**Background**
A maker of network patch cords needs a free cable plug for screened Ethernet cords: a shielded Category 6A RJ45 plug with a boot. Cord shops fit it to round cable. Data-centre staff then swap the finished cords live, often in full panels and tight bundles.

The maker is an ordinary connector firm. It has die casting, machining, moulding, overmoulding, stamping, wire forming, plating and automatic assembly, and the usual suppliers of resin, metal and hardware.

**Goals**
- Carry 10 Gbit/s at 500 MHz, with the screen continuous from cable to jack.
- Go on with a hand or bench tool, without heat.
- Release with one thumb at 10 N or less, without tools.
- Pull backwards through a bundle without snagging.
- Last 750 matings.

**Constraints**
- Volume: 2,000,000 a year.
- Jack (IEC 60603-7-51, 8P8C): nose 11.68 wide and 6.60 high, both ±0.10 mm. Eight contacts at 1.02 mm pitch, their edges 6.02 ±0.13 mm from the latch-side face.
- Latch: 6.1 mm over the shoulders, which lie 5.89 ±0.1 mm behind the stop face; tail 3.25 mm wide. The jack's lip starts 8.15 to 8.4 mm above the plug's contact face, and the shoulders must drop below it.
- The jack's screen springs press on the plug's sides, flush with the nose.
- Ports stand side by side at 13.97 mm.
- Overall: at most 50 mm long and 18 mm high.
- Cable: 5.5 to 6.2 mm over the jacket, braid screen, four pairs of 26 AWG stranded wire, 0.9 to 1.0 mm over the insulation.
- A 50 N pull on the cable must neither unlatch the plug nor damage it.
- 1.5 A a contact, 57 V, at least 0.5 mm between neighbouring contacts.
- -40 to +80 °C; plastics to V-0.

The designer's answer:

Sizes are in mm. x runs back from the nose, z up from the contact face, and the cable's axis lies at z 3.3.

## What the jack and the cable leave open

The jack fixes the nose, the contact edges and the latch's locking faces. The design has to settle how eight wires reach eight contacts, how 50 N gets from the cable to the latch, and how a thumb reaches that latch in a full panel.

The 50 N runs from jacket to screen, to housing, to latch, to the jack's lip. Every link has to carry all of it.

## Getting eight wires onto a 1.02 pitch

**1. Contacts that pierce the wire.** A forked contact gripping the conductor needs a slot of about 0.35 between tines of about 0.25, or 0.85 in all. That leaves 0.17 between neighbours where 0.5 is asked, unless the forks are staggered along a longer untwisted run. A flat blade 0.35 thick leaves 1.02 - 0.35 = 0.67.

Each blade is a U with two prongs. Their tips end at z 4.0. A 0.9 wire pushed against the far wall of its bore, at z 4.1, has the top of its 0.48 conductor at 4.1 - 0.45 + 0.24 = 3.89, so the prongs pass right through. The points are coined to 0.15, so that they part the strands.

**2. Two rows of wires.** In one row, 1.0 wires would lie 0.02 apart. Positions 1, 3, 6 and 8 therefore lie at z 3.05 and the others at 3.55, which puts neighbours in different rows √(1.02² + 0.5²) = 1.14 apart. Wires 4 and 5 share a row, but they are a pair. The wires run straight for only 7 mm, from the closed nose to the back of the guide.

**3. A separate wire guide.** Feeding eight loose tips into blind bores is the step most likely to go wrong. A nylon guide holds them in order. The cavity is 8.1 wide at its floor and 7.0 at its roof, so the guide enters one way up only. The housing's funnel is 2.7 high and the wire pack 1.5, so tips may stray (2.7 - 1.5) / 2 = 0.6 up or down, less at the corners.

## Taking 50 N from a soft cable to the latch

**4. A folded brass screen, 0.3 thick.** A die-cast shell with 0.6 walls would cut the housing's thinnest side wall, at the rear of the cavity, from 0.73 to 0.43. Folded strip also gives the side fingers, hooks, lances and cable crimp in one piece.

**5. A crimp held above and below the cable.** The simple answer is one tongue from the roof to the crimp. It lies 2.65 off the axis, and its neck is 2.54 × 0.3, with a section modulus of 0.038 mm³. It would see 50 × 2.65 / 0.038 = 3,500 MPa and fold. Two straps from the floor therefore run through the crimp and end in ears that bear on its rear edge.

The pull then splits about equally. The tongue carries 25 / (2.54 × 0.3) = 33 MPa in plain tension. Each ear bears on about 0.24 × 0.3, so 12.5 / 0.073 = 170 MPa.

Each ear pulls about 1.1 outside the middle of its strap. In a strap 1.22 wide that makes 34 MPa of tension and 12.5 × 1.1 / 0.074 = 186 of bending, and the strap's slope adds about 20, so 240 in all. A sharp corner in front of the crimp may raise this to 370, against a yield of 360. The straps therefore stay broad almost to the crimp and narrow through a radius of 0.7, which adds an estimated quarter: 1.25 × 240 = 300 MPa.

The crimp is a hexagon, 5.0 across flats on a 5.5 jacket and 5.6 on a 6.2 one. Four claws point forward, so a pull on the cable digs them in.

**6. Hooks and lances into the housing.** The finger tips hook round shoulders in the nose. Two lances are staked into floor pockets and back the hooks up after 0.1 of movement. If the lances carried everything, their ends would press on the housing with 50 / (2 × 2.6 × 0.3) = 32 MPa.

**7. A latch in one piece with the housing.** Translucent V-0 polycarbonate gives nose, comb and spring together. The leaf is 1.0 thick and 6.1 wide. It starts 0.8 behind the nose, which leaves 5.9 to the shoulders to spread the bending. Under cable pull it is a strut at 50 / 6.1 = 8 MPa, plus bending, because the lip bears above its middle.

The shoulders sit 5.8 behind the stop face, near the short limit, because they swing back when pressed.

## Releasing it in a full panel

**8. A hood hinged at the rear.** A bare latch tail points backwards and hooks other cables when the cord is withdrawn. A pull tab avoids that, but adds a moving piece. A hood moulded into the boot springs from a rear wall and reaches forward over the tail, so its open end faces away from the pull. It clears the tail by about 0.1, and two lips keep the tail centred.

**9. A boot that snaps onto the screen.** Flame-retardant TPU of 55 Shore D is soft enough for the hood to bend and firm enough to hold a catch. At 13.8 wide, with side walls of 1.06, it leaves 0.17 between neighbours. Two brass catches drop into its lower windows. A 5.4 rib in the bore touches even the 5.5 jacket.

## Making two million a year

- **Housing:** injection moulded in polycarbonate. Slides form the cavity, the bores and the gap under the latch; the cavity and the body round it have 0.5° of draft.
- **Blades:** sixteen million a year, from phosphor bronze strip in a progressive die. They are plated on their carrier, nickel first and gold over it.
- **Guide:** injection moulded in V-0 nylon 6, pulled along the wires. The holes merge, so one core forms them.
- **Screen:** C260 brass in a progressive die, nickel plated. The seam stays open underneath; crimp and flaps stay open until the cable is in.
- **Boot:** injection moulded, with halves parting left and right to form the windows, and cores for socket and bore.
- **Bought parts:** none, only resin and strip.

## Assembly, in the factory and at the cable

1. Press the blades into the housing from the contact side, 1.5 short of home. Their tips then stand at z 2.5, level with the floor of the nearer bores, so wires pass.
2. Slide the screen on from the rear, bend the finger tips in and stake the lances.
3. Thread the boot on the cable, strip the jacket, fold the braid back and feed the wires through the guide.
4. Push guide and wires through the open crimp until the tips meet the closed nose.
5. Drive the blades home, then close flaps and crimp.
6. Slide the boot forward until it catches. Test continuity, screen and crosstalk.

## Verdicts and weak spots

- **Nose, contact pitch and height, latch widths, flush sides:** met at nominal size.
- **Shoulder position:** met at nominal size only: 5.8 is 0.01 from the short limit. The mould has to be corrected towards the long side.
- **Release below the lip:** to be tested. The shoulders should drop to between 8.0 and 8.1 against 8.15, which is a thin margin. The tolerances of leaf, crests and screen still have to be summed, and the crests lowered if they use it up.
- **Thumb force:** to be tested; estimate 4.5 N. Release strains the leaf an estimated 2.3%, and the tail's blend 3%.
- **50 N on the latch:** not met at 80 °C by the upper estimate, and to be tested. Estimates run from 35 to 60 MPa depending on friction at the lip, and the upper figure is close to polycarbonate's yield, and above the 45 or so that is left of it at 80 °C. The leaf has to be reshaped so that its middle lies nearer the lip's line, and worked out hot.
- **50 N on the screen:** not met by the estimates. The straps' front corners stay below yield, at an estimated 300 MPa against 360, but the ears' edges will bed in, and the ears' roots, rounded by only 0.15, may pass yield, at an estimated 1.7 × (34 + 186) = 370 MPa. The side flaps are meant only to close the screen; if they take part of the pull, their roots could yield from about 28 N. Before release, the ears' roots need a larger radius, and the screen needs flaps that touch the braid without gripping it, which may cost some screening. How hard they may press, and how their ends should lie on the braid, has to be worked out on real cable; the screen drawn below has neither such flaps nor the larger radius yet. The crimp's grip on real cable is also unproven, and the whole path is to be tested.
- **Port pitch:** met at nominal size, 13.8 wide. The 0.17 between boots has to cover moulding tolerance and play in the jacks.
- **Length and height:** met, 43.8 and 15.8.
- **Snagging:** to be tested in a bundle.
- **Cable and wire range:** the 1.1 wire bores and 6.2 cable bore accept it; crimping at both ends of the range is to be tested.
- **No heat:** met; piercing and crimping need only pressing. **Hand or bench tool:** to be tested, since the force to drive eight blades and close the crimp is not worked out.
- **Contact spacing:** met, 0.67.
- **1.5 A, 57 V:** to be tested. The blade's bridge, 0.52 × 0.35, carries half the current to each leg: 0.75 / 0.182 = 4.1 A/mm².
- **500 MHz and screening:** to be tested.
- **750 matings:** to be tested on the gold edge, also under load, since cords are swapped live; not met on the latch by the estimates. The tail's blend, at 3%, is past the 2.4% or so that polycarbonate stands when bent often, so it must get a larger radius before the latch is tested.
- **V-0:** to be tested. The resin grades are rated V-0, but a rating holds only down to its stated thickness, and the guide's arms thin to 0.28. **-40 to +80 °C:** to be tested, above all the boot's snap and hood when cold, and the latch under load when hot.
- **Volume:** every piece suits moulding or strip stamping; tool capacity is still to be planned.

design.py (build123d, millimetres) builds the pieces and their assembly, and ends with product, the parts list, where each made piece names the folder of its shop programs. Its other words: bodies: what moves as one, the first standing still; joins: how the copies of a body hold; stops: copies that meet at the end of a range; followers: pushed along until they touch; order: each copy with the way it comes from, and how far; show: about six seconds of the product at work; stands: false if it is held, hung or bolted down; set: formed after fitting; limbs: a latch, tab or flap that bends as part of its piece; yearly: how many are made in a year; spec: the ratings, loads, sizes and flows of such a product; tools: tool points with their payload; tolerances: datums, sizes and fits that matter, by piece.

FILE: design.py
"""Shielded Cat6A 8P8C plug with boot, as crimped, without its cable.
In each piece x runs back from the nose and z up from the contact face."""
from math import radians, tan

from build123d import *


# Mating face: IEC 60603-7-51 shielded 8P8C (RJ45) plug
PLUG_W, PLUG_H = 11.68, 6.6
PITCH, WAYS, COMB_W = 1.02, 8, 0.56
CONTACT_Z = PLUG_H - 6.02
KEY_W, TAIL_W = 6.1, 3.25
STOP_X, STOP_Z = 0.9, 4.7
SHOULDER_X, SHOULDER_Z = STOP_X + 5.8, 9.0  # the short end of 5.89 +-0.1, since the shoulders swing back when pressed
WAYS_W = (WAYS - 1) * PITCH
WAY_Y = [n * PITCH - WAYS_W / 2 for n in range(WAYS)]
AXIS_Z, DRAFT = PLUG_H / 2, 0.5

# Housing: the brow and the chin are the parts of the nose that stand above and below the shield's fingers
BROW_L, BROW_Z, BROW_R, CHIN_L, CHIN_Z, NOSE_R = 3.5, 3.4, 0.6, 7.8, 1.5, 1.0
KEY_X, KEY_Z, KEY_R = -1.1, 7.75, 0.6
KEY_SLOT_X, KEY_SLOT_L, KEY_SLOT_W, KEY_SLOT_H = -0.1, 0.7, 4.4, 0.3
COMB_H, COMB_TIP_Z, FLARE, FLARE_H = 1.85, 0.15, 0.15, 0.55
COMB_L, SEAT_X, SEAT_Z, MOUTH_X, MOUTH_Z = 4.2, 1.1, 0.95, 0.3, 1.3  # the floor clears a jack wire that rises at 24 degrees
HOUSING_L, PLAY = 18.4, 0.02
CAVITY_X, CAVITY_W, CAVITY_H, CAVITY_FLOOR_W, CAVITY_ROOF_W, CAVITY_R = 5.4, 9.1, 3.3, 8.1, 7.0, 0.3
BORE_X, BORE_D, THROAT, GROOVE = 1.0, 1.1, 0.5, 0.45  # for wires of 0.9 to 1.0
NEAR_ROW, STAGGER, FUNNEL_L, FUNNEL_H, FUNNEL_R = (1, 3, 6, 8), 0.5, 0.8, 1.8, 0.75
ENTRY_L, ENTRY_H, ENTRY_R = 1.2, 2.7, 1.0  # the housing's funnel, which the wire tips meet blind
NEAR_Z, FAR_Z = AXIS_Z - STAGGER / 2, AXIS_Z + STAGGER / 2

# Latch: pressed, its shoulders drop to 8.0, under the jack's lip at 8.15 to 8.4. Pulled, its leaf is a strut from the lip to the key block
ROOT_X, ROOT_R, LEAF_T = 0.8, 0.23, 1.0
KNEE_X, KNEE_R, RAMP_X, RAMP_Z, CREST_L, CREST_FALL, CREST_R = 2.8, 3, 4.9, 8.25, 0.8, 0.15, 0.25
HEEL_Z, TAIL_T, TAIL_BLEND, TAIL_OVER_R, TAIL_UNDER_R = 7.7, 1.1, 0.35, 80, 60
TIP_X, TIP_Z = 15.9, 12.55  # under the hood
HINGE_X, LATCH_SWING, HOOD_SWING = (ROOT_X + RAMP_X) / 2, 16, 19

# Blade: it ships 1.5 out, held by the barbs nearest its points; driven home, it passes through the conductor in either row
BLADE_T, BLADE_X, BLADE_L, BLADE_R = 0.35, 2.65, 2.8, 0.4
LEG_W, BRIDGE_Z = 0.85, 1.1
BARB, BARB_ROOT, BARB_ZS = 0.1, 0.05, (2.1, 3.0)
POINT_L, POINT_W, COIN, PRONG_Z = 0.7, 0.08, 0.1, FAR_Z + BORE_D / 2 - 0.1
PRONG_X = (BLADE_L - LEG_W) / 2

# Wire guide
GUIDE_L, GUIDE_PLAY, GUIDE_LEAD = 2.6, 0.05, 0.25
ARM_L, ARM_Y, ARM_H = 1.2, 3.9, 1.3
GUIDE_W, GUIDE_H = CAVITY_W - 2 * GUIDE_PLAY, CAVITY_H - 2 * GUIDE_PLAY

# Shield
SHEET, SLEEVE_R = 0.3, 1.2
FINGER_PLAY = 0.1  # at each edge, between chin and brow
FINGER_Z0, FINGER_Z1 = CHIN_Z + FINGER_PLAY, BROW_Z - FINGER_PLAY
HOOK_X, HOOK_Y, HOOK_R = 1.6, 4.9, 0.4
PORT_X, PORT_Y, PORT_L, PORT_R = 19.4, 2.5, 2.0, 0.2
SLEEVE_X, SEAM, NOTCH_W = 21.5, 0.1, KEY_W + 0.2
LANCE_X, LANCE_Y, LANCE_L, LANCE_W, LANCE_RISE, LANCE_GAP = 8.8, 2.4, 3.6, 2.6, 0.55, 0.35
CATCH_X, CATCH_L, CATCH_W, CATCH_RISE = 17.7, 1.5, 3.0, 25
FLAP_L, FLAP_H, FLAP_FOLD, ROOT_W = 3.3, 3.6, 45, 8.6
CRIMP_X, CRIMP_L, CRIMP_R, CRIMP_BEND = 25.5, 4.5, 0.3, 60
CRIMP_AF = 5.0  # closed on a 5.5 jacket with the braid folded back over it (5.8), a fifth of their area less; 5.6 on a 6.2 jacket
TOOTH_L, TOOTH_ROOT, TOOTH_TIP = 3.0, 2.3, 0.8
CLAW_X, CLAW_L, CLAW_W, CLAW_RISE = 28.5, 1.2, 1.3, 22
EAR_L, EAR_Y, EAR_R = 0.9, 2.4, 0.15
STRAP_L, STRAP_X, STRAP_Y, STRAP_R = 0.4, 1.3, 1.2, 0.7  # the straps stay broad almost to the crimp; a sharp corner there would yield
FINGER_X, CRIMP_END = HOOK_X + SHEET + HOOK_R, CRIMP_X + CRIMP_L
TRENCH_Z = PLUG_H - SHEET - PLAY
CRIMP_FLAT = (CRIMP_AF - 2 * CRIMP_R) * tan(radians(CRIMP_BEND / 2))

# Boot
BOOT_X, BOOT_W, BOOT_Z0, BOOT_Z1 = 14.2, 13.8, -1.7, 7.6
BOOT_R, BELLY_R, EDGE_R, BLEND_R = 1.9, 3.1, 0.4, 0.5
BELLY_X, CHEEK_X, CHEEK_Z, CHEEK_R, CREASE_R = 28.8, 37.8, 7.0, 1.6, 4
PEAK_X, PEAK_Z, PEAK_W, PEAK_R = 31.3, 14.1, 7.5, 1.3
WALL_X, WALL_LEAN = 26.8, 37
ARCH_X, ARCH_Z, ARCH_R = 28.3, 12.8, 1.1
HOOD_X, HOOD_Z, HOOD_W, HOOD_T, HOOD_R = 14.4, 13.4, 4.7, 0.9, 1.0
LIP_Z, LIP_L, LIP_FLAT, LIP_GAP, LIP_R = 11.7, 2.7, 0.6, TAIL_W + 0.2, 0.45
RIB_Y, RIB_T, RIB_Z0, RIB_Z1 = 2.8, 0.9, 8.2, 11.0
DECK_X, DECK_Z, DECK_RAMP = 19.6, 6.9, 2.0
WINDOW_X, WINDOW_L, WINDOW_Z, WINDOW_R = 16.5, 2.0, 6.2, 0.4
PANEL_X, PANEL_Z, PANEL_L, PANEL_H, PANEL_DEEP = 28.4, 3.4, 4.7, 3.0, 0.3
COLLAR_X, COLLAR_L, COLLAR_D = 27.7, 15.0, 9.5
GROOVE_X, GROOVE_L, GROOVE_Y, GROOVE_Z, GROOVE_W = 36.0, 6.2, 2.7, 6.1, 0.8
CORE_L, CORE_H, SEAT_L, SEAT_TOP = 5.7, 2.6, 1.3, 0.2
SOCKET_H, SOCKET_R, LEAD, LEAD_L, STEP_W = 6.72, 0.4, 0.2, 0.6, 9.1
SOCKET_X, STOP_W, STOP_H, STOP_R = SLEEVE_X + 0.1, 11.54, 6.58, 1.7  # the sleeve's corners butt here
NECK_X, CHAMBER_X, CHAMBER_W, CHAMBER_H, CHAMBER_R = 25.0, 31.0, 7.6, 6.5, 2.8
CABLE_D, GRIP_X, GRIP_D, GRIP_L = 6.2, 41.0, 5.4, 0.3

ON_FLOOR = (Align.CENTER, Align.MIN)
REARWARD = (Align.MIN, Align.CENTER)
FROM_FRONT = (Align.MIN, Align.CENTER, Align.MIN)
FORWARD = (Align.MAX, Align.CENTER, Align.CENTER)
SIDES = (1, -1)


def across(x, z=AXIS_Z):
    """The plane square to the cable at x, with its origin at height z."""
    return Plane.YZ.offset(x).shift_origin((x, 0, z))


def rounded(corners):
    """An outline from corners (u, v) or (u, v, radius)."""
    with BuildSketch() as outline:
        Polygon(*[c[:2] for c in corners], align=None)
        for u, v, r in (c for c in corners if len(c) == 3):
            fillet(outline.vertices().sort_by_distance((u, v, 0))[0], r)
    return outline.sketch


def both_sides(half):
    """Corners of a symmetric outline from those of its right half."""
    return half + [(-u, *rest) for u, *rest in reversed(half)]


def wire_holes():
    """Eight merged holes in two rows"""
    with BuildSketch() as holes:
        with Locations(*[(y, NEAR_Z if n in NEAR_ROW else FAR_Z) for n, y in enumerate(WAY_Y, 1)]):
            Circle(BORE_D / 2)
        with Locations((0, AXIS_Z)):
            Rectangle(WAYS_W, THROAT)
    return holes.sketch


def funnel(x, length, height, radius):
    """The lead-in, with its mouth at x. It closes to less than the holes' throat, so it leaves no ledge"""
    with BuildPart() as lead:
        with BuildSketch(across(x - length)):
            RectangleRounded(WAYS_W + THROAT, THROAT - 0.1, 0.1)
        with BuildSketch(across(x)):
            RectangleRounded(WAYS_W + BORE_D + 0.1, height, radius)
        loft()
    return lead.part


def cavity(play=0):
    """The section of cavity and guide: widest at the outer wires, and narrower above than below, so that the guide enters one way up only"""
    y, z, band = CAVITY_W / 2 - play, CAVITY_H / 2 - play, ARM_H / 2 + GUIDE_PLAY
    return rounded(both_sides([(CAVITY_FLOOR_W / 2 - play, -z, CAVITY_R), (y, -STAGGER / 2 - band),
                               (y, band - STAGGER / 2), (CAVITY_ROOF_W / 2 - play, z, CAVITY_R)]))


def housing_room():
    """Cavity, wire bores with a groove for the blades' points over the near row, and pockets for the guide's arms"""
    with BuildPart() as room:
        with BuildSketch(across(CAVITY_X)):
            add(cavity())
        extrude(amount=HOUSING_L - CAVITY_X, taper=-DRAFT)
        with BuildSketch(Plane.YZ.offset(BORE_X)):
            add(wire_holes())
            with Locations(*[(WAY_Y[n - 1], NEAR_Z) for n in NEAR_ROW]):
                Rectangle(GROOVE, STAGGER + BORE_D / 2, align=ON_FLOOR)
        extrude(amount=CAVITY_X - BORE_X)
        add(funnel(CAVITY_X, ENTRY_L, ENTRY_H, ENTRY_R))
        # Each pocket ends in a taper that leads the outer wire into its bore
        with BuildPart():
            end = CAVITY_X - ARM_L - GUIDE_PLAY
            with BuildSketch(across(CAVITY_X, NEAR_Z), across(end, NEAR_Z)):
                Rectangle(CAVITY_W, ARM_H + 2 * GUIDE_PLAY)
            with BuildSketch(across(end - FUNNEL_L, NEAR_Z)):
                Rectangle(WAYS_W + THROAT, THROAT)
            loft(ruled=True)
            Box(HOUSING_L, WAYS_W, PLUG_H, align=FROM_FRONT, mode=Mode.SUBTRACT)
    return room.part


def make_housing():
    waist_w = PLUG_W - 2 * (SHEET + PLAY)
    ramp, heel, crest = (RAMP_X, RAMP_Z), (SHOULDER_X, HEEL_Z), (SHOULDER_X, SHOULDER_Z)
    with BuildPart() as housing:
        # Nose, stepped for the shield and for the jack's stop
        with BuildSketch(Plane.YZ):
            add(rounded(both_sides([(PLUG_W / 2, 0, 0.3), (PLUG_W / 2, PLUG_H, NOSE_R)])))
        extrude(amount=CHIN_L)
        fillet(housing.faces().sort_by(Axis.X)[0].edges(), 0.2)
        with BuildSketch(Plane.XZ):
            add(rounded([(0, CHIN_Z), (CHIN_L, CHIN_Z), (CHIN_L, PLUG_H), (BROW_L, PLUG_H), (BROW_L, BROW_Z, BROW_R), (0, BROW_Z)]))
            with Locations((0, STOP_Z)):
                Rectangle(STOP_X, PLUG_H, align=Align.MIN)
        extrude(amount=PLUG_W, both=True, mode=Mode.SUBTRACT)
        # Waist between the finger grooves, with a shoulder for each hook
        with BuildSketch(Plane.XY.offset(CHIN_Z)):
            add(rounded([(BROW_L, -waist_w / 2), (BROW_L, waist_w / 2), (HOOK_X + SHEET, waist_w / 2, HOOK_R), (HOOK_X + SHEET, -waist_w / 2, HOOK_R)]))
            Rectangle(BROW_L, 2 * HOOK_Y - 0.1, align=REARWARD)
        extrude(amount=STOP_Z - CHIN_Z)
        # Spigot inside the shield
        with BuildSketch(across(BROW_L)):
            RectangleRounded(waist_w, PLUG_H - 2 * (SHEET + PLAY), SLEEVE_R - SHEET)
        extrude(amount=HOUSING_L - BROW_L, taper=DRAFT)
        # A pocket for each of the shield's lances; its rear wall takes the cable's pull
        with BuildSketch(*[Plane.XZ.offset(s * LANCE_Y) for s in SIDES]):
            end = LANCE_X + LANCE_L + 0.1
            Polygon((LANCE_X, 0), (end, 0), (end, SHEET + LANCE_RISE + 0.05), (LANCE_X, SHEET + 0.05), align=None)
        extrude(amount=LANCE_W / 2 + 0.2, both=True, mode=Mode.SUBTRACT)
        # Key block with its pocket, and behind that the latch's spring leaf over a trench
        with Locations((ROOT_X, 0, TRENCH_Z)):
            Box(BROW_L, KEY_W, PLUG_H, align=FROM_FRONT, mode=Mode.SUBTRACT)
        with BuildSketch(Plane.XZ):
            add(rounded([(KEY_X, STOP_Z), (BROW_L, STOP_Z), (BROW_L, TRENCH_Z), (ROOT_X, TRENCH_Z, ROOT_R), (ROOT_X, KEY_Z - LEAF_T, ROOT_R),
                         (KNEE_X, KEY_Z - LEAF_T, KNEE_R), (RAMP_X, RAMP_Z - LEAF_T, KNEE_R), heel, ramp, (KNEE_X, KEY_Z, KNEE_R), (KEY_X, KEY_Z, KEY_R)]))
        extrude(amount=KEY_W / 2, both=True)
        with BuildSketch(Plane.XY.offset(KEY_Z)):
            with Locations((KEY_SLOT_X, 0)):
                SlotOverall(KEY_SLOT_W, KEY_SLOT_L, rotation=90)
        extrude(amount=-KEY_SLOT_H, mode=Mode.SUBTRACT)
        fillet(faces().sort_by_distance((KEY_SLOT_X, 0, KEY_Z - KEY_SLOT_H))[0].edges(), ROOT_R)
        # Locking shoulders, their crests rounded to click past the jack's lip
        with BuildSketch(Plane.XZ.offset(TAIL_W / 2), Plane.XZ.offset(-KEY_W / 2)):
            add(rounded([ramp, heel, (*crest, CREST_R), (SHOULDER_X - CREST_L, SHOULDER_Z - CREST_FALL)]))
        extrude(amount=(KEY_W - TAIL_W) / 2)
        # Tail, blended into the shoulders
        with BuildPart():
            with BuildSketch(Plane.XZ) as curve:
                with BuildLine():
                    under = RadiusArc(heel, (TIP_X + TAIL_T / 2, TIP_Z - TAIL_T), -TAIL_UNDER_R)
                    over = RadiusArc(crest, (TIP_X, TIP_Z), -TAIL_OVER_R)
                    Polyline(heel, ramp, crest)
                    Line(under @ 1, over @ 1)
                make_face()
                fillet(curve.vertices().sort_by(Axis.X)[-2:], 0.4)
            extrude(amount=TAIL_W / 2 + TAIL_BLEND, both=True)
            with BuildSketch():
                with Locations((SHOULDER_X, 0)), GridLocations(0, TAIL_W + KEY_W, 1, 2):
                    RectangleRounded(TIP_X, KEY_W, TAIL_BLEND, align=REARWARD)
            extrude(amount=TIP_Z, mode=Mode.SUBTRACT)
            chamfer(edges().filter_by(lambda e: e.length > KEY_W), 0.15)
        add(housing_room(), mode=Mode.SUBTRACT)
        # Comb, flared to lead the jack's contact wires in
        with BuildSketch(*[Plane.XZ.offset(y) for y in WAY_Y]):
            Polygon((0, 0), (COMB_L, 0), (COMB_L, SEAT_Z), (SEAT_X, SEAT_Z), (MOUTH_X, MOUTH_Z), (0, COMB_H), align=None)
        extrude(amount=COMB_W / 2, both=True, mode=Mode.SUBTRACT)
        with BuildSketch(Plane.YZ):
            with GridLocations(PITCH, 0, WAYS, 1):
                Polygon(*both_sides([(COMB_W / 2 + FLARE, 0), (COMB_W / 2, FLARE_H)]), align=None)
            Rectangle(WAYS_W, COMB_TIP_Z, align=ON_FLOOR)
        extrude(amount=COMB_L, mode=Mode.SUBTRACT)
        # A slot for each leg of each blade; the bar between them feeds the ribs and stops the blade
        with BuildSketch():
            with Locations((BLADE_X, 0)), GridLocations(2 * PRONG_X, PITCH, 2, WAYS):
                Rectangle(LEG_W, BLADE_T)
        extrude(amount=AXIS_Z, mode=Mode.SUBTRACT)
        with Locations((BLADE_X, 0, BRIDGE_Z / 2)), GridLocations(0, PITCH, 1, WAYS):
            Box(BLADE_L, BLADE_T, BRIDGE_Z, mode=Mode.SUBTRACT)
    return housing.part


def blade_corners():
    """Half the outline: contact edge and a barbed leg, pointed to pierce the wire"""
    outer, inner = BLADE_L / 2, BLADE_L / 2 - LEG_W
    barbs = [c for z in BARB_ZS for c in ((outer - BARB_ROOT, z - 0.05), (outer + BARB, z))]
    point = [(PRONG_X + s * POINT_W / 2, PRONG_Z) for s in SIDES]
    return [(outer, CONTACT_Z, BLADE_R), (outer, BARB_ZS[0] - 0.5), *barbs, (outer - BARB_ROOT, PRONG_Z - POINT_L), *point,
            (inner, PRONG_Z - POINT_L), (inner, BRIDGE_Z, 0.15)]


def make_blade():
    with BuildPart() as blade:
        with BuildSketch(Plane.XZ):
            add(rounded(both_sides(blade_corners())))
        extrude(amount=BLADE_T / 2, both=True)
        # The points are coined on both faces to a wedge as thin as a strand, so that they part the strands
        with BuildSketch(Plane.YZ):
            Polygon((BLADE_T / 2, PRONG_Z - POINT_L), (BLADE_T / 2, PRONG_Z), (BLADE_T / 2 - COIN, PRONG_Z), align=None)
            mirror(about=Plane.YZ)
        extrude(amount=BLADE_L, both=True, mode=Mode.SUBTRACT)
    return blade.part


def make_wire_guide():
    """Block with an entry funnel, and two tapered arms that keep the wire tips together"""
    with BuildPart() as guide:
        with BuildSketch(across(0)):
            add(cavity(GUIDE_PLAY))
        extrude(amount=GUIDE_L)
        with BuildSketch(Plane.XZ):
            with Locations(*[(0, AXIS_Z + s * GUIDE_H / 2) for s in SIDES]):
                RegularPolygon(GUIDE_LEAD, 4)
        extrude(amount=GUIDE_W, both=True, mode=Mode.SUBTRACT)
        with BuildPart():
            with BuildSketch(across(0, NEAR_Z)):
                Rectangle(GUIDE_W, ARM_H)
            with BuildSketch(across(-ARM_L, NEAR_Z)):
                Rectangle(GUIDE_W - 0.2, ARM_H - 0.3)
            loft()
            Box(2 * ARM_L, 2 * ARM_Y, 2 * PLUG_H, mode=Mode.SUBTRACT)
        with BuildSketch(Plane.YZ.offset(-ARM_L)):
            add(wire_holes())
        extrude(amount=ARM_L + GUIDE_L, mode=Mode.SUBTRACT)
        add(funnel(GUIDE_L, FUNNEL_L, FUNNEL_H, FUNNEL_R), mode=Mode.SUBTRACT)
    return guide.part


def side_wall():
    """The flat of a side of the shield from the hook's bend back: finger and wall."""
    return [(BROW_L, PLUG_H - SLEEVE_R), (BROW_L, FINGER_Z1, BROW_R), (FINGER_X, FINGER_Z1), (FINGER_X, FINGER_Z0), (CHIN_L, FINGER_Z0), (CHIN_L, SLEEVE_R),
            (SLEEVE_X, SLEEVE_R), (SLEEVE_X, PLUG_H - SLEEVE_R)]


def crimp_edge(gap=0):
    """Where the crimp's tooth meets its fork, as (x, y). At the rear they meet midway, so that both straps' ears bear on the thickest cable too"""
    tip, root = TOOTH_TIP / 2 + gap, TOOTH_ROOT / 2 + gap
    edge = [(-CRIMP_L / 2, -TOOTH_L / 2), (-root, -TOOTH_L / 2), (-tip, TOOTH_L / 2), (tip, TOOTH_L / 2), ((tip + root) / 2, 0), (CRIMP_L / 2, 0)]
    return [(CRIMP_X + CRIMP_L / 2 + x, y + gap) for x, y in edge]


def strap_edge(gap):
    """The outer edge of a strap from its end forward, as (y, x). Its ear stands gap behind the crimp, with a relief at the root"""
    y, face = CRIMP_FLAT / 2, CRIMP_END + gap
    relief = [(y + 2.5 * EAR_R, face), (y + 1.5 * EAR_R, face + EAR_R, EAR_R), (y, face + EAR_R, EAR_R)]
    front = [(y, CRIMP_X - STRAP_L, STRAP_R), (y + STRAP_Y, CRIMP_X - STRAP_X)]
    return [(EAR_Y, CRIMP_END + EAR_L, EAR_R), (EAR_Y, face, EAR_R), *relief, *front, (ROOT_W / 2, SLEEVE_X)]


def lanced(sheet, roots, length, width, rise):
    """The sheet with a barb lanced at each root, a place in its middle plane; the barb points to -x and rises toward +z"""
    with BuildPart() as part:
        add(sheet)
        with Locations(*roots):
            Box(length, width, SHEET, align=FORWARD, mode=Mode.SUBTRACT)
            Box(length, width, SHEET, rotation=(0, rise, 0), align=FORWARD)
            Cylinder(SHEET / 2 - 0.01, width, rotation=(90, 0, 0))
    return part.part

def sleeve(drop, rise, gap):
    """The shield without its hooks, lances, side flaps and crimp. Closing the crimp draws the tongue down by drop and the straps up by rise;
    the steeper straps shorten more than the tongue, which closes the gap at their ears."""
    with BuildPart() as shell:
        # Roof with two ports, and floor; the seam and the openings for the lances lie underneath
        with BuildSketch(across(BROW_L)):
            RectangleRounded(PLUG_W, PLUG_H, SLEEVE_R)
            RectangleRounded(PLUG_W - 2 * SHEET, PLUG_H - 2 * SHEET, SLEEVE_R - SHEET, mode=Mode.SUBTRACT)
            Rectangle(PLUG_W, PLUG_H - 2 * SLEEVE_R, mode=Mode.SUBTRACT)
        extrude(amount=SLEEVE_X - BROW_L)
        with BuildSketch(Plane.XY.offset(PLUG_H)):
            with Locations(*[(PORT_X, s * PORT_Y) for s in SIDES]):
                RectangleRounded(PORT_L, PORT_L, PORT_R)
        extrude(amount=-SHEET, mode=Mode.SUBTRACT)
        Box(CHIN_L, PLUG_W, SLEEVE_R, align=FROM_FRONT, mode=Mode.SUBTRACT)
        # The roof's edge is set back under the latch, so that the leaf never bears on it
        Box(RAMP_X, NOTCH_W, PLUG_H, align=FROM_FRONT, mode=Mode.SUBTRACT)
        with Locations(*[(LANCE_X, s * LANCE_Y) for s in SIDES]):
            Box(LANCE_L + LANCE_GAP, LANCE_W + 2 * LANCE_GAP, SHEET, align=FROM_FRONT, mode=Mode.SUBTRACT)
        # Side walls
        with BuildSketch(Plane.XZ.offset(PLUG_W / 2 - SHEET), Plane.XZ.offset(-PLUG_W / 2)):
            add(rounded(side_wall()))
        extrude(amount=SHEET)
        # The roof runs on as the crimp's tongue, and the floor as two straps that pass through the crimp. The cut edge of each strap's flat ear
        # bears square on the crimp's end, so that the cable's pull is shared above and below its axis
        with BuildPart():
            end = CRIMP_END + EAR_L
            with BuildSketch(Plane.XZ):
                Polygon((SLEEVE_X, PLUG_H), (SLEEVE_X, PLUG_H - SHEET), (CRIMP_X, PLUG_H - SHEET - drop), (CRIMP_X, PLUG_H - drop), align=None)
                Polygon((SLEEVE_X, 0), (CRIMP_X, rise), (end, rise), (end, rise + SHEET), (CRIMP_X, rise + SHEET), (SLEEVE_X, SHEET), align=None)
            extrude(amount=ROOT_W / 2, both=True)
            with BuildSketch():
                add(rounded([(x, y, *r) for y, x, *r in both_sides(strap_edge(gap))]))
            extrude(amount=PLUG_H, both=True, mode=Mode.INTERSECT)
        Box(2 * CRIMP_END, SEAM, PLUG_H, align=REARWARD + (Align.CENTER,), mode=Mode.SUBTRACT)
    # Two catches under the floor hold the boot
    return lanced(shell.part, [Location((CATCH_X, s * LANCE_Y, SHEET / 2), (180, 0, 0)) for s in SIDES], CATCH_L, CATCH_W, CATCH_RISE)


def crimp():
    """Hexagon on the cable's axis, closed tooth into fork; a claw on each slope bites through the braid into the jacket"""
    with BuildPart() as ring:
        with BuildSketch(across(CRIMP_X)) as section:
            RegularPolygon(CRIMP_AF / 2 + SHEET, 6, major_radius=False)
            fillet(section.vertices(), CRIMP_R + SHEET)
            offset(amount=-SHEET, mode=Mode.SUBTRACT)
        extrude(amount=CRIMP_L)
        with BuildSketch():
            Polygon(*crimp_edge(), *reversed(crimp_edge(SEAM)), align=None)
        extrude(amount=AXIS_Z, dir=(0, 0, 1), mode=Mode.SUBTRACT)
    slopes = [Location((CLAW_X, 0, AXIS_Z), (n * CRIMP_BEND, 0, 0)) * Pos(0, 0, -(CRIMP_AF + SHEET) / 2) for n in (-2, -1, 1, 2)]
    return lanced(ring.part, slopes, CLAW_L, CLAW_W, CLAW_RISE)


def make_shield():
    with BuildPart() as shield:
        # The straps only lie in the crimp: all their load passes through the ears
        add(sleeve(AXIS_Z - CRIMP_AF / 2 - SHEET, AXIS_Z - CRIMP_AF / 2 + PLAY, 0))
        add(crimp())
        # Finger tips, hooked round the nose's shoulders after fitting
        with BuildSketch(Plane.XY.offset(FINGER_Z0)):
            with Locations((FINGER_X, PLUG_W / 2 - SHEET - HOOK_R)):
                Circle(HOOK_R + SHEET)
                Circle(HOOK_R, mode=Mode.SUBTRACT)
                Rectangle(1, 1, align=(Align.MAX, Align.MIN), mode=Mode.INTERSECT)
            with Locations((HOOK_X, HOOK_Y)):
                Rectangle(SHEET, PLUG_W / 2 - SHEET - HOOK_R - HOOK_Y, align=Align.MIN)
            mirror(about=Plane.XZ)
        extrude(amount=FINGER_Z1 - FINGER_Z0, dir=(0, 0, 1))
        # Two lances, staked into the housing's pockets after fitting
        with BuildSketch(*[Plane.XZ.offset(s * LANCE_Y) for s in SIDES]):
            end = LANCE_X + LANCE_L
            Polygon((LANCE_X, 0), (end, LANCE_RISE), (end, LANCE_RISE + SHEET), (LANCE_X, SHEET), align=None)
        extrude(amount=LANCE_W / 2, both=True)
        # Side flaps, folded onto the braid with the crimp to close the screen
        with BuildSketch(Plane.XY.offset(AXIS_Z - FLAP_H / 2)):
            with BuildLine():
                bend = CenterArc((SLEEVE_X, PLUG_W / 2 - SHEET - CRIMP_R), CRIMP_R + SHEET / 2, 90, -FLAP_FOLD)
                PolarLine(bend @ 1, FLAP_L - bend.length, -FLAP_FOLD)
            trace(line_width=SHEET)
            mirror(about=Plane.XZ)
        extrude(amount=FLAP_H, dir=(0, 0, 1))
    return shield.part


def wall(z):
    """The point (x, z) on the sloping wall that carries the hood."""
    return WALL_X + (z - BOOT_Z1) * tan(radians(WALL_LEAN)), z


def cheek(z):
    """The point (y, z) on the leaning cheek."""
    return BOOT_W / 2 - (BOOT_W - PEAK_W) / 2 * (z - CHEEK_Z) / (PEAK_Z - CHEEK_Z), z


def boot_room():
    """Socket with a lead-in, tapering to the chamber for the crimp; a rib in the bore grips the jacket"""
    with BuildPart() as room:
        with BuildSketch(across(BOOT_X)):
            RectangleRounded(PLUG_W + 2 * LEAD, SOCKET_H + 2 * LEAD, SOCKET_R + LEAD)
        with BuildSketch(across(BOOT_X + LEAD_L)):
            RectangleRounded(PLUG_W, SOCKET_H, SOCKET_R)
        loft()
        extrude(faces().sort_by(Axis.X)[-1], SOCKET_X - BOOT_X - LEAD_L, taper=DRAFT)
        with BuildSketch(across(SOCKET_X)):
            RectangleRounded(STOP_W, STOP_H, STOP_R)
        with BuildSketch(across(NECK_X)):
            RectangleRounded(CHAMBER_W, CHAMBER_H, CHAMBER_R)
        loft()
        extrude(faces().sort_by(Axis.X)[-1], CHAMBER_X - NECK_X, taper=DRAFT)
        with BuildSketch(Plane.XY.offset(AXIS_Z)):
            end, r, rib = COLLAR_X + COLLAR_L, CABLE_D / 2, GRIP_D / 2
            Polygon((CHAMBER_X, 0), (end, 0), (end, r + LEAD), (GRIP_X + GRIP_L + r - rib, r), (GRIP_X + GRIP_L, rib), (GRIP_X, rib), (GRIP_X - r + rib, r),
                    (CHAMBER_X, r + (GRIP_X - CHAMBER_X) * tan(radians(DRAFT))), align=None)
        revolve(axis=Axis((0, 0, AXIS_Z), (1, 0, 0)))
    return room.part


def hooded_block():
    """The boot's rear block and the hood that springs from it."""
    with BuildPart() as block:
        # A gable, trimmed to the pointed cheeks and to the arch under the hood
        with BuildSketch(Plane.YZ):
            add(rounded(both_sides([(BOOT_W / 2, BOOT_Z0, BELLY_R), (*cheek(CHEEK_Z), CREASE_R), (*cheek(PEAK_Z), PEAK_R)])))
        extrude(amount=CHEEK_X)
        with BuildSketch(Plane.XZ):
            add(rounded([wall(BOOT_Z0), (BELLY_X, BOOT_Z0), (CHEEK_X, CHEEK_Z, CHEEK_R), (PEAK_X, PEAK_Z), (ARCH_X, PEAK_Z), (ARCH_X, ARCH_Z), (*wall(ARCH_Z), ARCH_R)]))
        extrude(amount=BOOT_W, both=True, mode=Mode.INTERSECT)
        fillet(edges().filter_by(lambda e: abs(e.center().Y) > RIB_Y and e.center().X > PEAK_X and abs((e % 0.5).X) < 0.99), 0.6)
        fillet(edges().filter_by(lambda e: abs(e.center().Y) > RIB_Y and e.center().X < PEAK_X and RIB_Z0 < e.center().Z < ARCH_Z), 0.3)
        # Hood, with a lip at each side of the latch's tail
        add(faces().sort_by_distance((ARCH_X, 0, (ARCH_Z + PEAK_Z) / 2))[0])
        with BuildSketch(Plane.YZ.offset(HOOD_X)):
            add(rounded(both_sides([(HOOD_W / 2, LIP_Z, LIP_R), (HOOD_W / 2, HOOD_Z, HOOD_R)])))
        loft(ruled=True)
        fillet(faces().sort_by(Axis.X)[0].edges(), 0.3)
        with BuildSketch(Plane.XZ):
            Polygon((HOOD_X + LIP_FLAT, LIP_Z), (ARCH_X, LIP_Z), (ARCH_X, ARCH_Z), (HOOD_X + LIP_L, HOOD_Z - HOOD_T), align=None)
        extrude(amount=BOOT_W, both=True, mode=Mode.SUBTRACT)
        with Locations((HOOD_X, 0, 0)):
            Box(LIP_L, LIP_GAP, HOOD_Z - HOOD_T, align=FROM_FRONT, mode=Mode.SUBTRACT)
    return block.part


def make_boot():
    with BuildPart() as boot:
        add(hooded_block())
        # Socket, open on top for the latch
        with BuildPart():
            with BuildSketch(Plane.YZ.offset(BOOT_X)):
                add(rounded(both_sides([(BOOT_W / 2, BOOT_Z0, BELLY_R), (BOOT_W / 2, BOOT_Z1, BOOT_R)])))
            extrude(amount=ARCH_X - BOOT_X)
            fillet(faces().sort_by(Axis.X)[0].edges(), EDGE_R)
            with BuildSketch(Plane.XZ):
                Polygon((BOOT_X, AXIS_Z), (DECK_X, AXIS_Z), (DECK_X, DECK_Z), (DECK_X + DECK_RAMP, BOOT_Z1), (BOOT_X, BOOT_Z1), align=None)
            extrude(amount=RIB_Y, both=True, mode=Mode.SUBTRACT)
        # Two rising ribs, blended into the socket and the wall
        with BuildPart():
            with BuildSketch(Plane.XZ.offset(RIB_Y), Plane.XZ.offset(-RIB_Y - RIB_T)):
                add(rounded([(BOOT_X, PLUG_H), (PEAK_X, PLUG_H), (PEAK_X, RIB_Z1), (BOOT_X, RIB_Z0, EDGE_R)]))
            extrude(amount=RIB_T)
            fillet(edges().filter_by(lambda e: e.center().Z > RIB_Z0 and e.length > PEAK_X - DECK_X), 0.3)
        fillet([e for s in SIDES for e in edges().sort_by_distance((WALL_X, s * (RIB_Y + RIB_T), BOOT_Z1))[:3] if e.length > BOOT_R], BLEND_R)
        # Collar with a groove on each side
        with BuildPart():
            with BuildSketch(across(COLLAR_X)):
                Circle(COLLAR_D / 2)
            extrude(amount=COLLAR_L)
            fillet(edges().sort_by(Axis.X)[-1], EDGE_R)
            with Locations((GROOVE_X, 0, GROOVE_Z)), GridLocations(0, 2 * GROOVE_Y + COLLAR_D, 1, 2):
                Box(GROOVE_L, COLLAR_D, GROOVE_W, align=FROM_FRONT, mode=Mode.SUBTRACT)
        # The channel between the ribs runs on into the rear block and cores it out
        with Locations((WALL_X, 0, BOOT_Z1)):
            Box(CORE_L, 2 * RIB_Y, CORE_H, align=FROM_FRONT, mode=Mode.SUBTRACT)
        # Room for the shield and the cable, with a step in the roof of its mouth
        add(boot_room(), mode=Mode.SUBTRACT)
        with Locations((BOOT_X, 0, PLUG_H)):
            Box(LEAD_L, STEP_W, 2 * LEAD, align=FROM_FRONT, mode=Mode.SUBTRACT)
        # A window at each corner of the socket, and a sunk panel on each side
        with BuildSketch(Plane.XZ.offset(RIB_Y + RIB_T), Plane.XZ.offset(-RIB_Y - RIB_T - BOOT_W)):
            with Locations((WINDOW_X, WINDOW_Z + PLUG_H / 2), (WINDOW_X, SEAT_TOP - PLUG_H / 2)):
                RectangleRounded(WINDOW_L, PLUG_H, WINDOW_R)
        extrude(amount=BOOT_W, mode=Mode.SUBTRACT)
        with Locations((PANEL_X, 0, PANEL_Z)), GridLocations(0, BOOT_W, 1, 2):
            Box(PANEL_L, 2 * PANEL_DEEP, PANEL_H, mode=Mode.SUBTRACT)
        # The lower windows run on under the belly and take the shield's catches
        with BuildSketch(Plane.XY.offset(SEAT_TOP)):
            for s in SIDES:
                with Locations((WINDOW_X + WINDOW_L / 2, s * (LANCE_Y - CATCH_W / 2 - LEAD + BOOT_W / 2))):
                    Rectangle(SEAT_L, BOOT_W, align=FORWARD[:2])
        extrude(amount=BOOT_Z0 - SEAT_TOP, mode=Mode.SUBTRACT)
    return boot.part


PLACE = Location((0, 0, -BOOT_Z0), (0, 0, 90))

if __name__ == "__main__":
    blade = make_blade()
    assembly = Compound(children=[
        PLACE * make_housing(),  # Housing-1
        *[PLACE * Location((BLADE_X, y, 0)) * blade for y in WAY_Y],  # Blade
        PLACE * Location((CAVITY_X, 0, 0)) * make_wire_guide(),  # Wire guide-1
        PLACE * make_shield(),  # Shield-1
        PLACE * make_boot(),  # Boot-1
    ])

BLADES = [f"Blade-{n + 1}" for n in range(WAYS)]
product = {
    "name": "Shielded Cat6A RJ45 plug with boot",
    "yearly": 2000000,
    "pieces": {
        "Housing": {"folder": "housing", "material": "PC V0", "finish": "translucent #dcc232 plastic"},
        "Blade": {"folder": "blade", "material": "phosphor bronze", "finish": "gold"},
        "Wire guide": {"folder": "wire_guide", "material": "PA6 V0", "finish": "white plastic"},
        "Shield": {"folder": "shield", "material": "brass C260", "finish": "nickel", "set": True},
        # The boot's TPU is a flame-retardant (V0) grade of 55 Shore D, with a modulus of 150 MPa
        "Boot": {"folder": "boot", "material": "TPU", "finish": "#273231 plastic"},
    },
    "bodies": {"plug": []},
    # The guide is a slip fit, trapped in service by the pierced wires
    "joins": [*[[b, "Housing-1", "press"] for b in BLADES], ["Wire guide-1", "Housing-1", "rests"], ["Shield-1", "Housing-1", "stake"], ["Boot-1", "Shield-1", "snap"]],
    "limbs": [
        {"name": "hood", "of": "Boot-1", "box": [[BOOT_X, -BOOT_W / 2, LIP_Z - 0.1], [ARCH_X, BOOT_W / 2, PEAK_Z + 1]],
         "at": [0, ARCH_X, (ARCH_Z + PEAK_Z) / 2 - BOOT_Z0], "axis": [1, 0, 0], "range": [0, HOOD_SWING]},
        {"name": "latch", "of": "Housing-1", "box": [[HINGE_X, -PLUG_W / 2, PLUG_H + 0.1], [HOUSING_L, PLUG_W / 2, HOOD_Z]],
         "at": [0, HINGE_X, KEY_Z - LEAF_T / 2 - BOOT_Z0], "axis": [-1, 0, 0], "range": [0, LATCH_SWING]},
    ],
    "stops": [{"joint": "latch", "at": LATCH_SWING, "between": ["latch", "Shield-1"]}],
    "followers": [{"joint": "latch", "between": ["latch", "hood"], "toward": -1}],
    "order": [
        {"put": ["Housing-1"]},
        {"put": BLADES, "from": [0, 0, -1], "travel": 6},  # stitched one stroke short, and driven home once guide and wires are in
        {"put": ["Shield-1"], "from": [0, 1, 0], "travel": 20},  # its crimp and flaps stay open until the cable lies in them
        {"put": ["Wire guide-1"], "from": [0, 1, 0], "travel": 30},  # on the cable's wires, straight through the open crimp
        {"put": ["Boot-1"], "from": [0, 1, 0], "travel": 18},  # threaded on the cable first
    ],
    "show": [{"move": {"hood": angle}, "seconds": 1.5} for angle in (HOOD_SWING, 0, HOOD_SWING, 0)],
    "stands": False,
    # The datums are the faces that seat in the jack
    "tolerances": {"Housing": {"datums": [[BROW_L - 1, PLUG_W / 3, PLUG_H], [BROW_L - 1, PLUG_W / 2, STOP_Z], [STOP_X, PLUG_W / 3, STOP_Z + 1]],
                               "features": [{"at": [CHIN_L - 1, 0, 0], "place": 0.1}, {"at": [BROW_L - 1, -PLUG_W / 2, STOP_Z], "place": 0.1},
                                            {"at": [SHOULDER_X, (KEY_W + TAIL_W) / 4, (HEEL_Z + SHOULDER_Z) / 2], "place": 0.1}]}},
    "spec": {
        "size": [44, 14, 16], "grams": 5, "volts": 57, "amps": {b: 1.5 for b in BLADES},  # the volts of remote power
        "mates": [["Housing-1", "RJ45 plug"]],
        "swap": {"pull": [0, 1, 0], "grip": "Boot-1", "release": "hood", "tools": False},
        "work": [{"drive": "hood", "by": "finger", "out": "latch", "travel": 15}],
        "loads": [{"on": "Shield-1", "newtons": 50, "way": [0, 1, 0], "at": [0, CRIMP_X + CRIMP_L / 2, AXIS_Z - BOOT_Z0]}],  # the cable's pull
    },
}
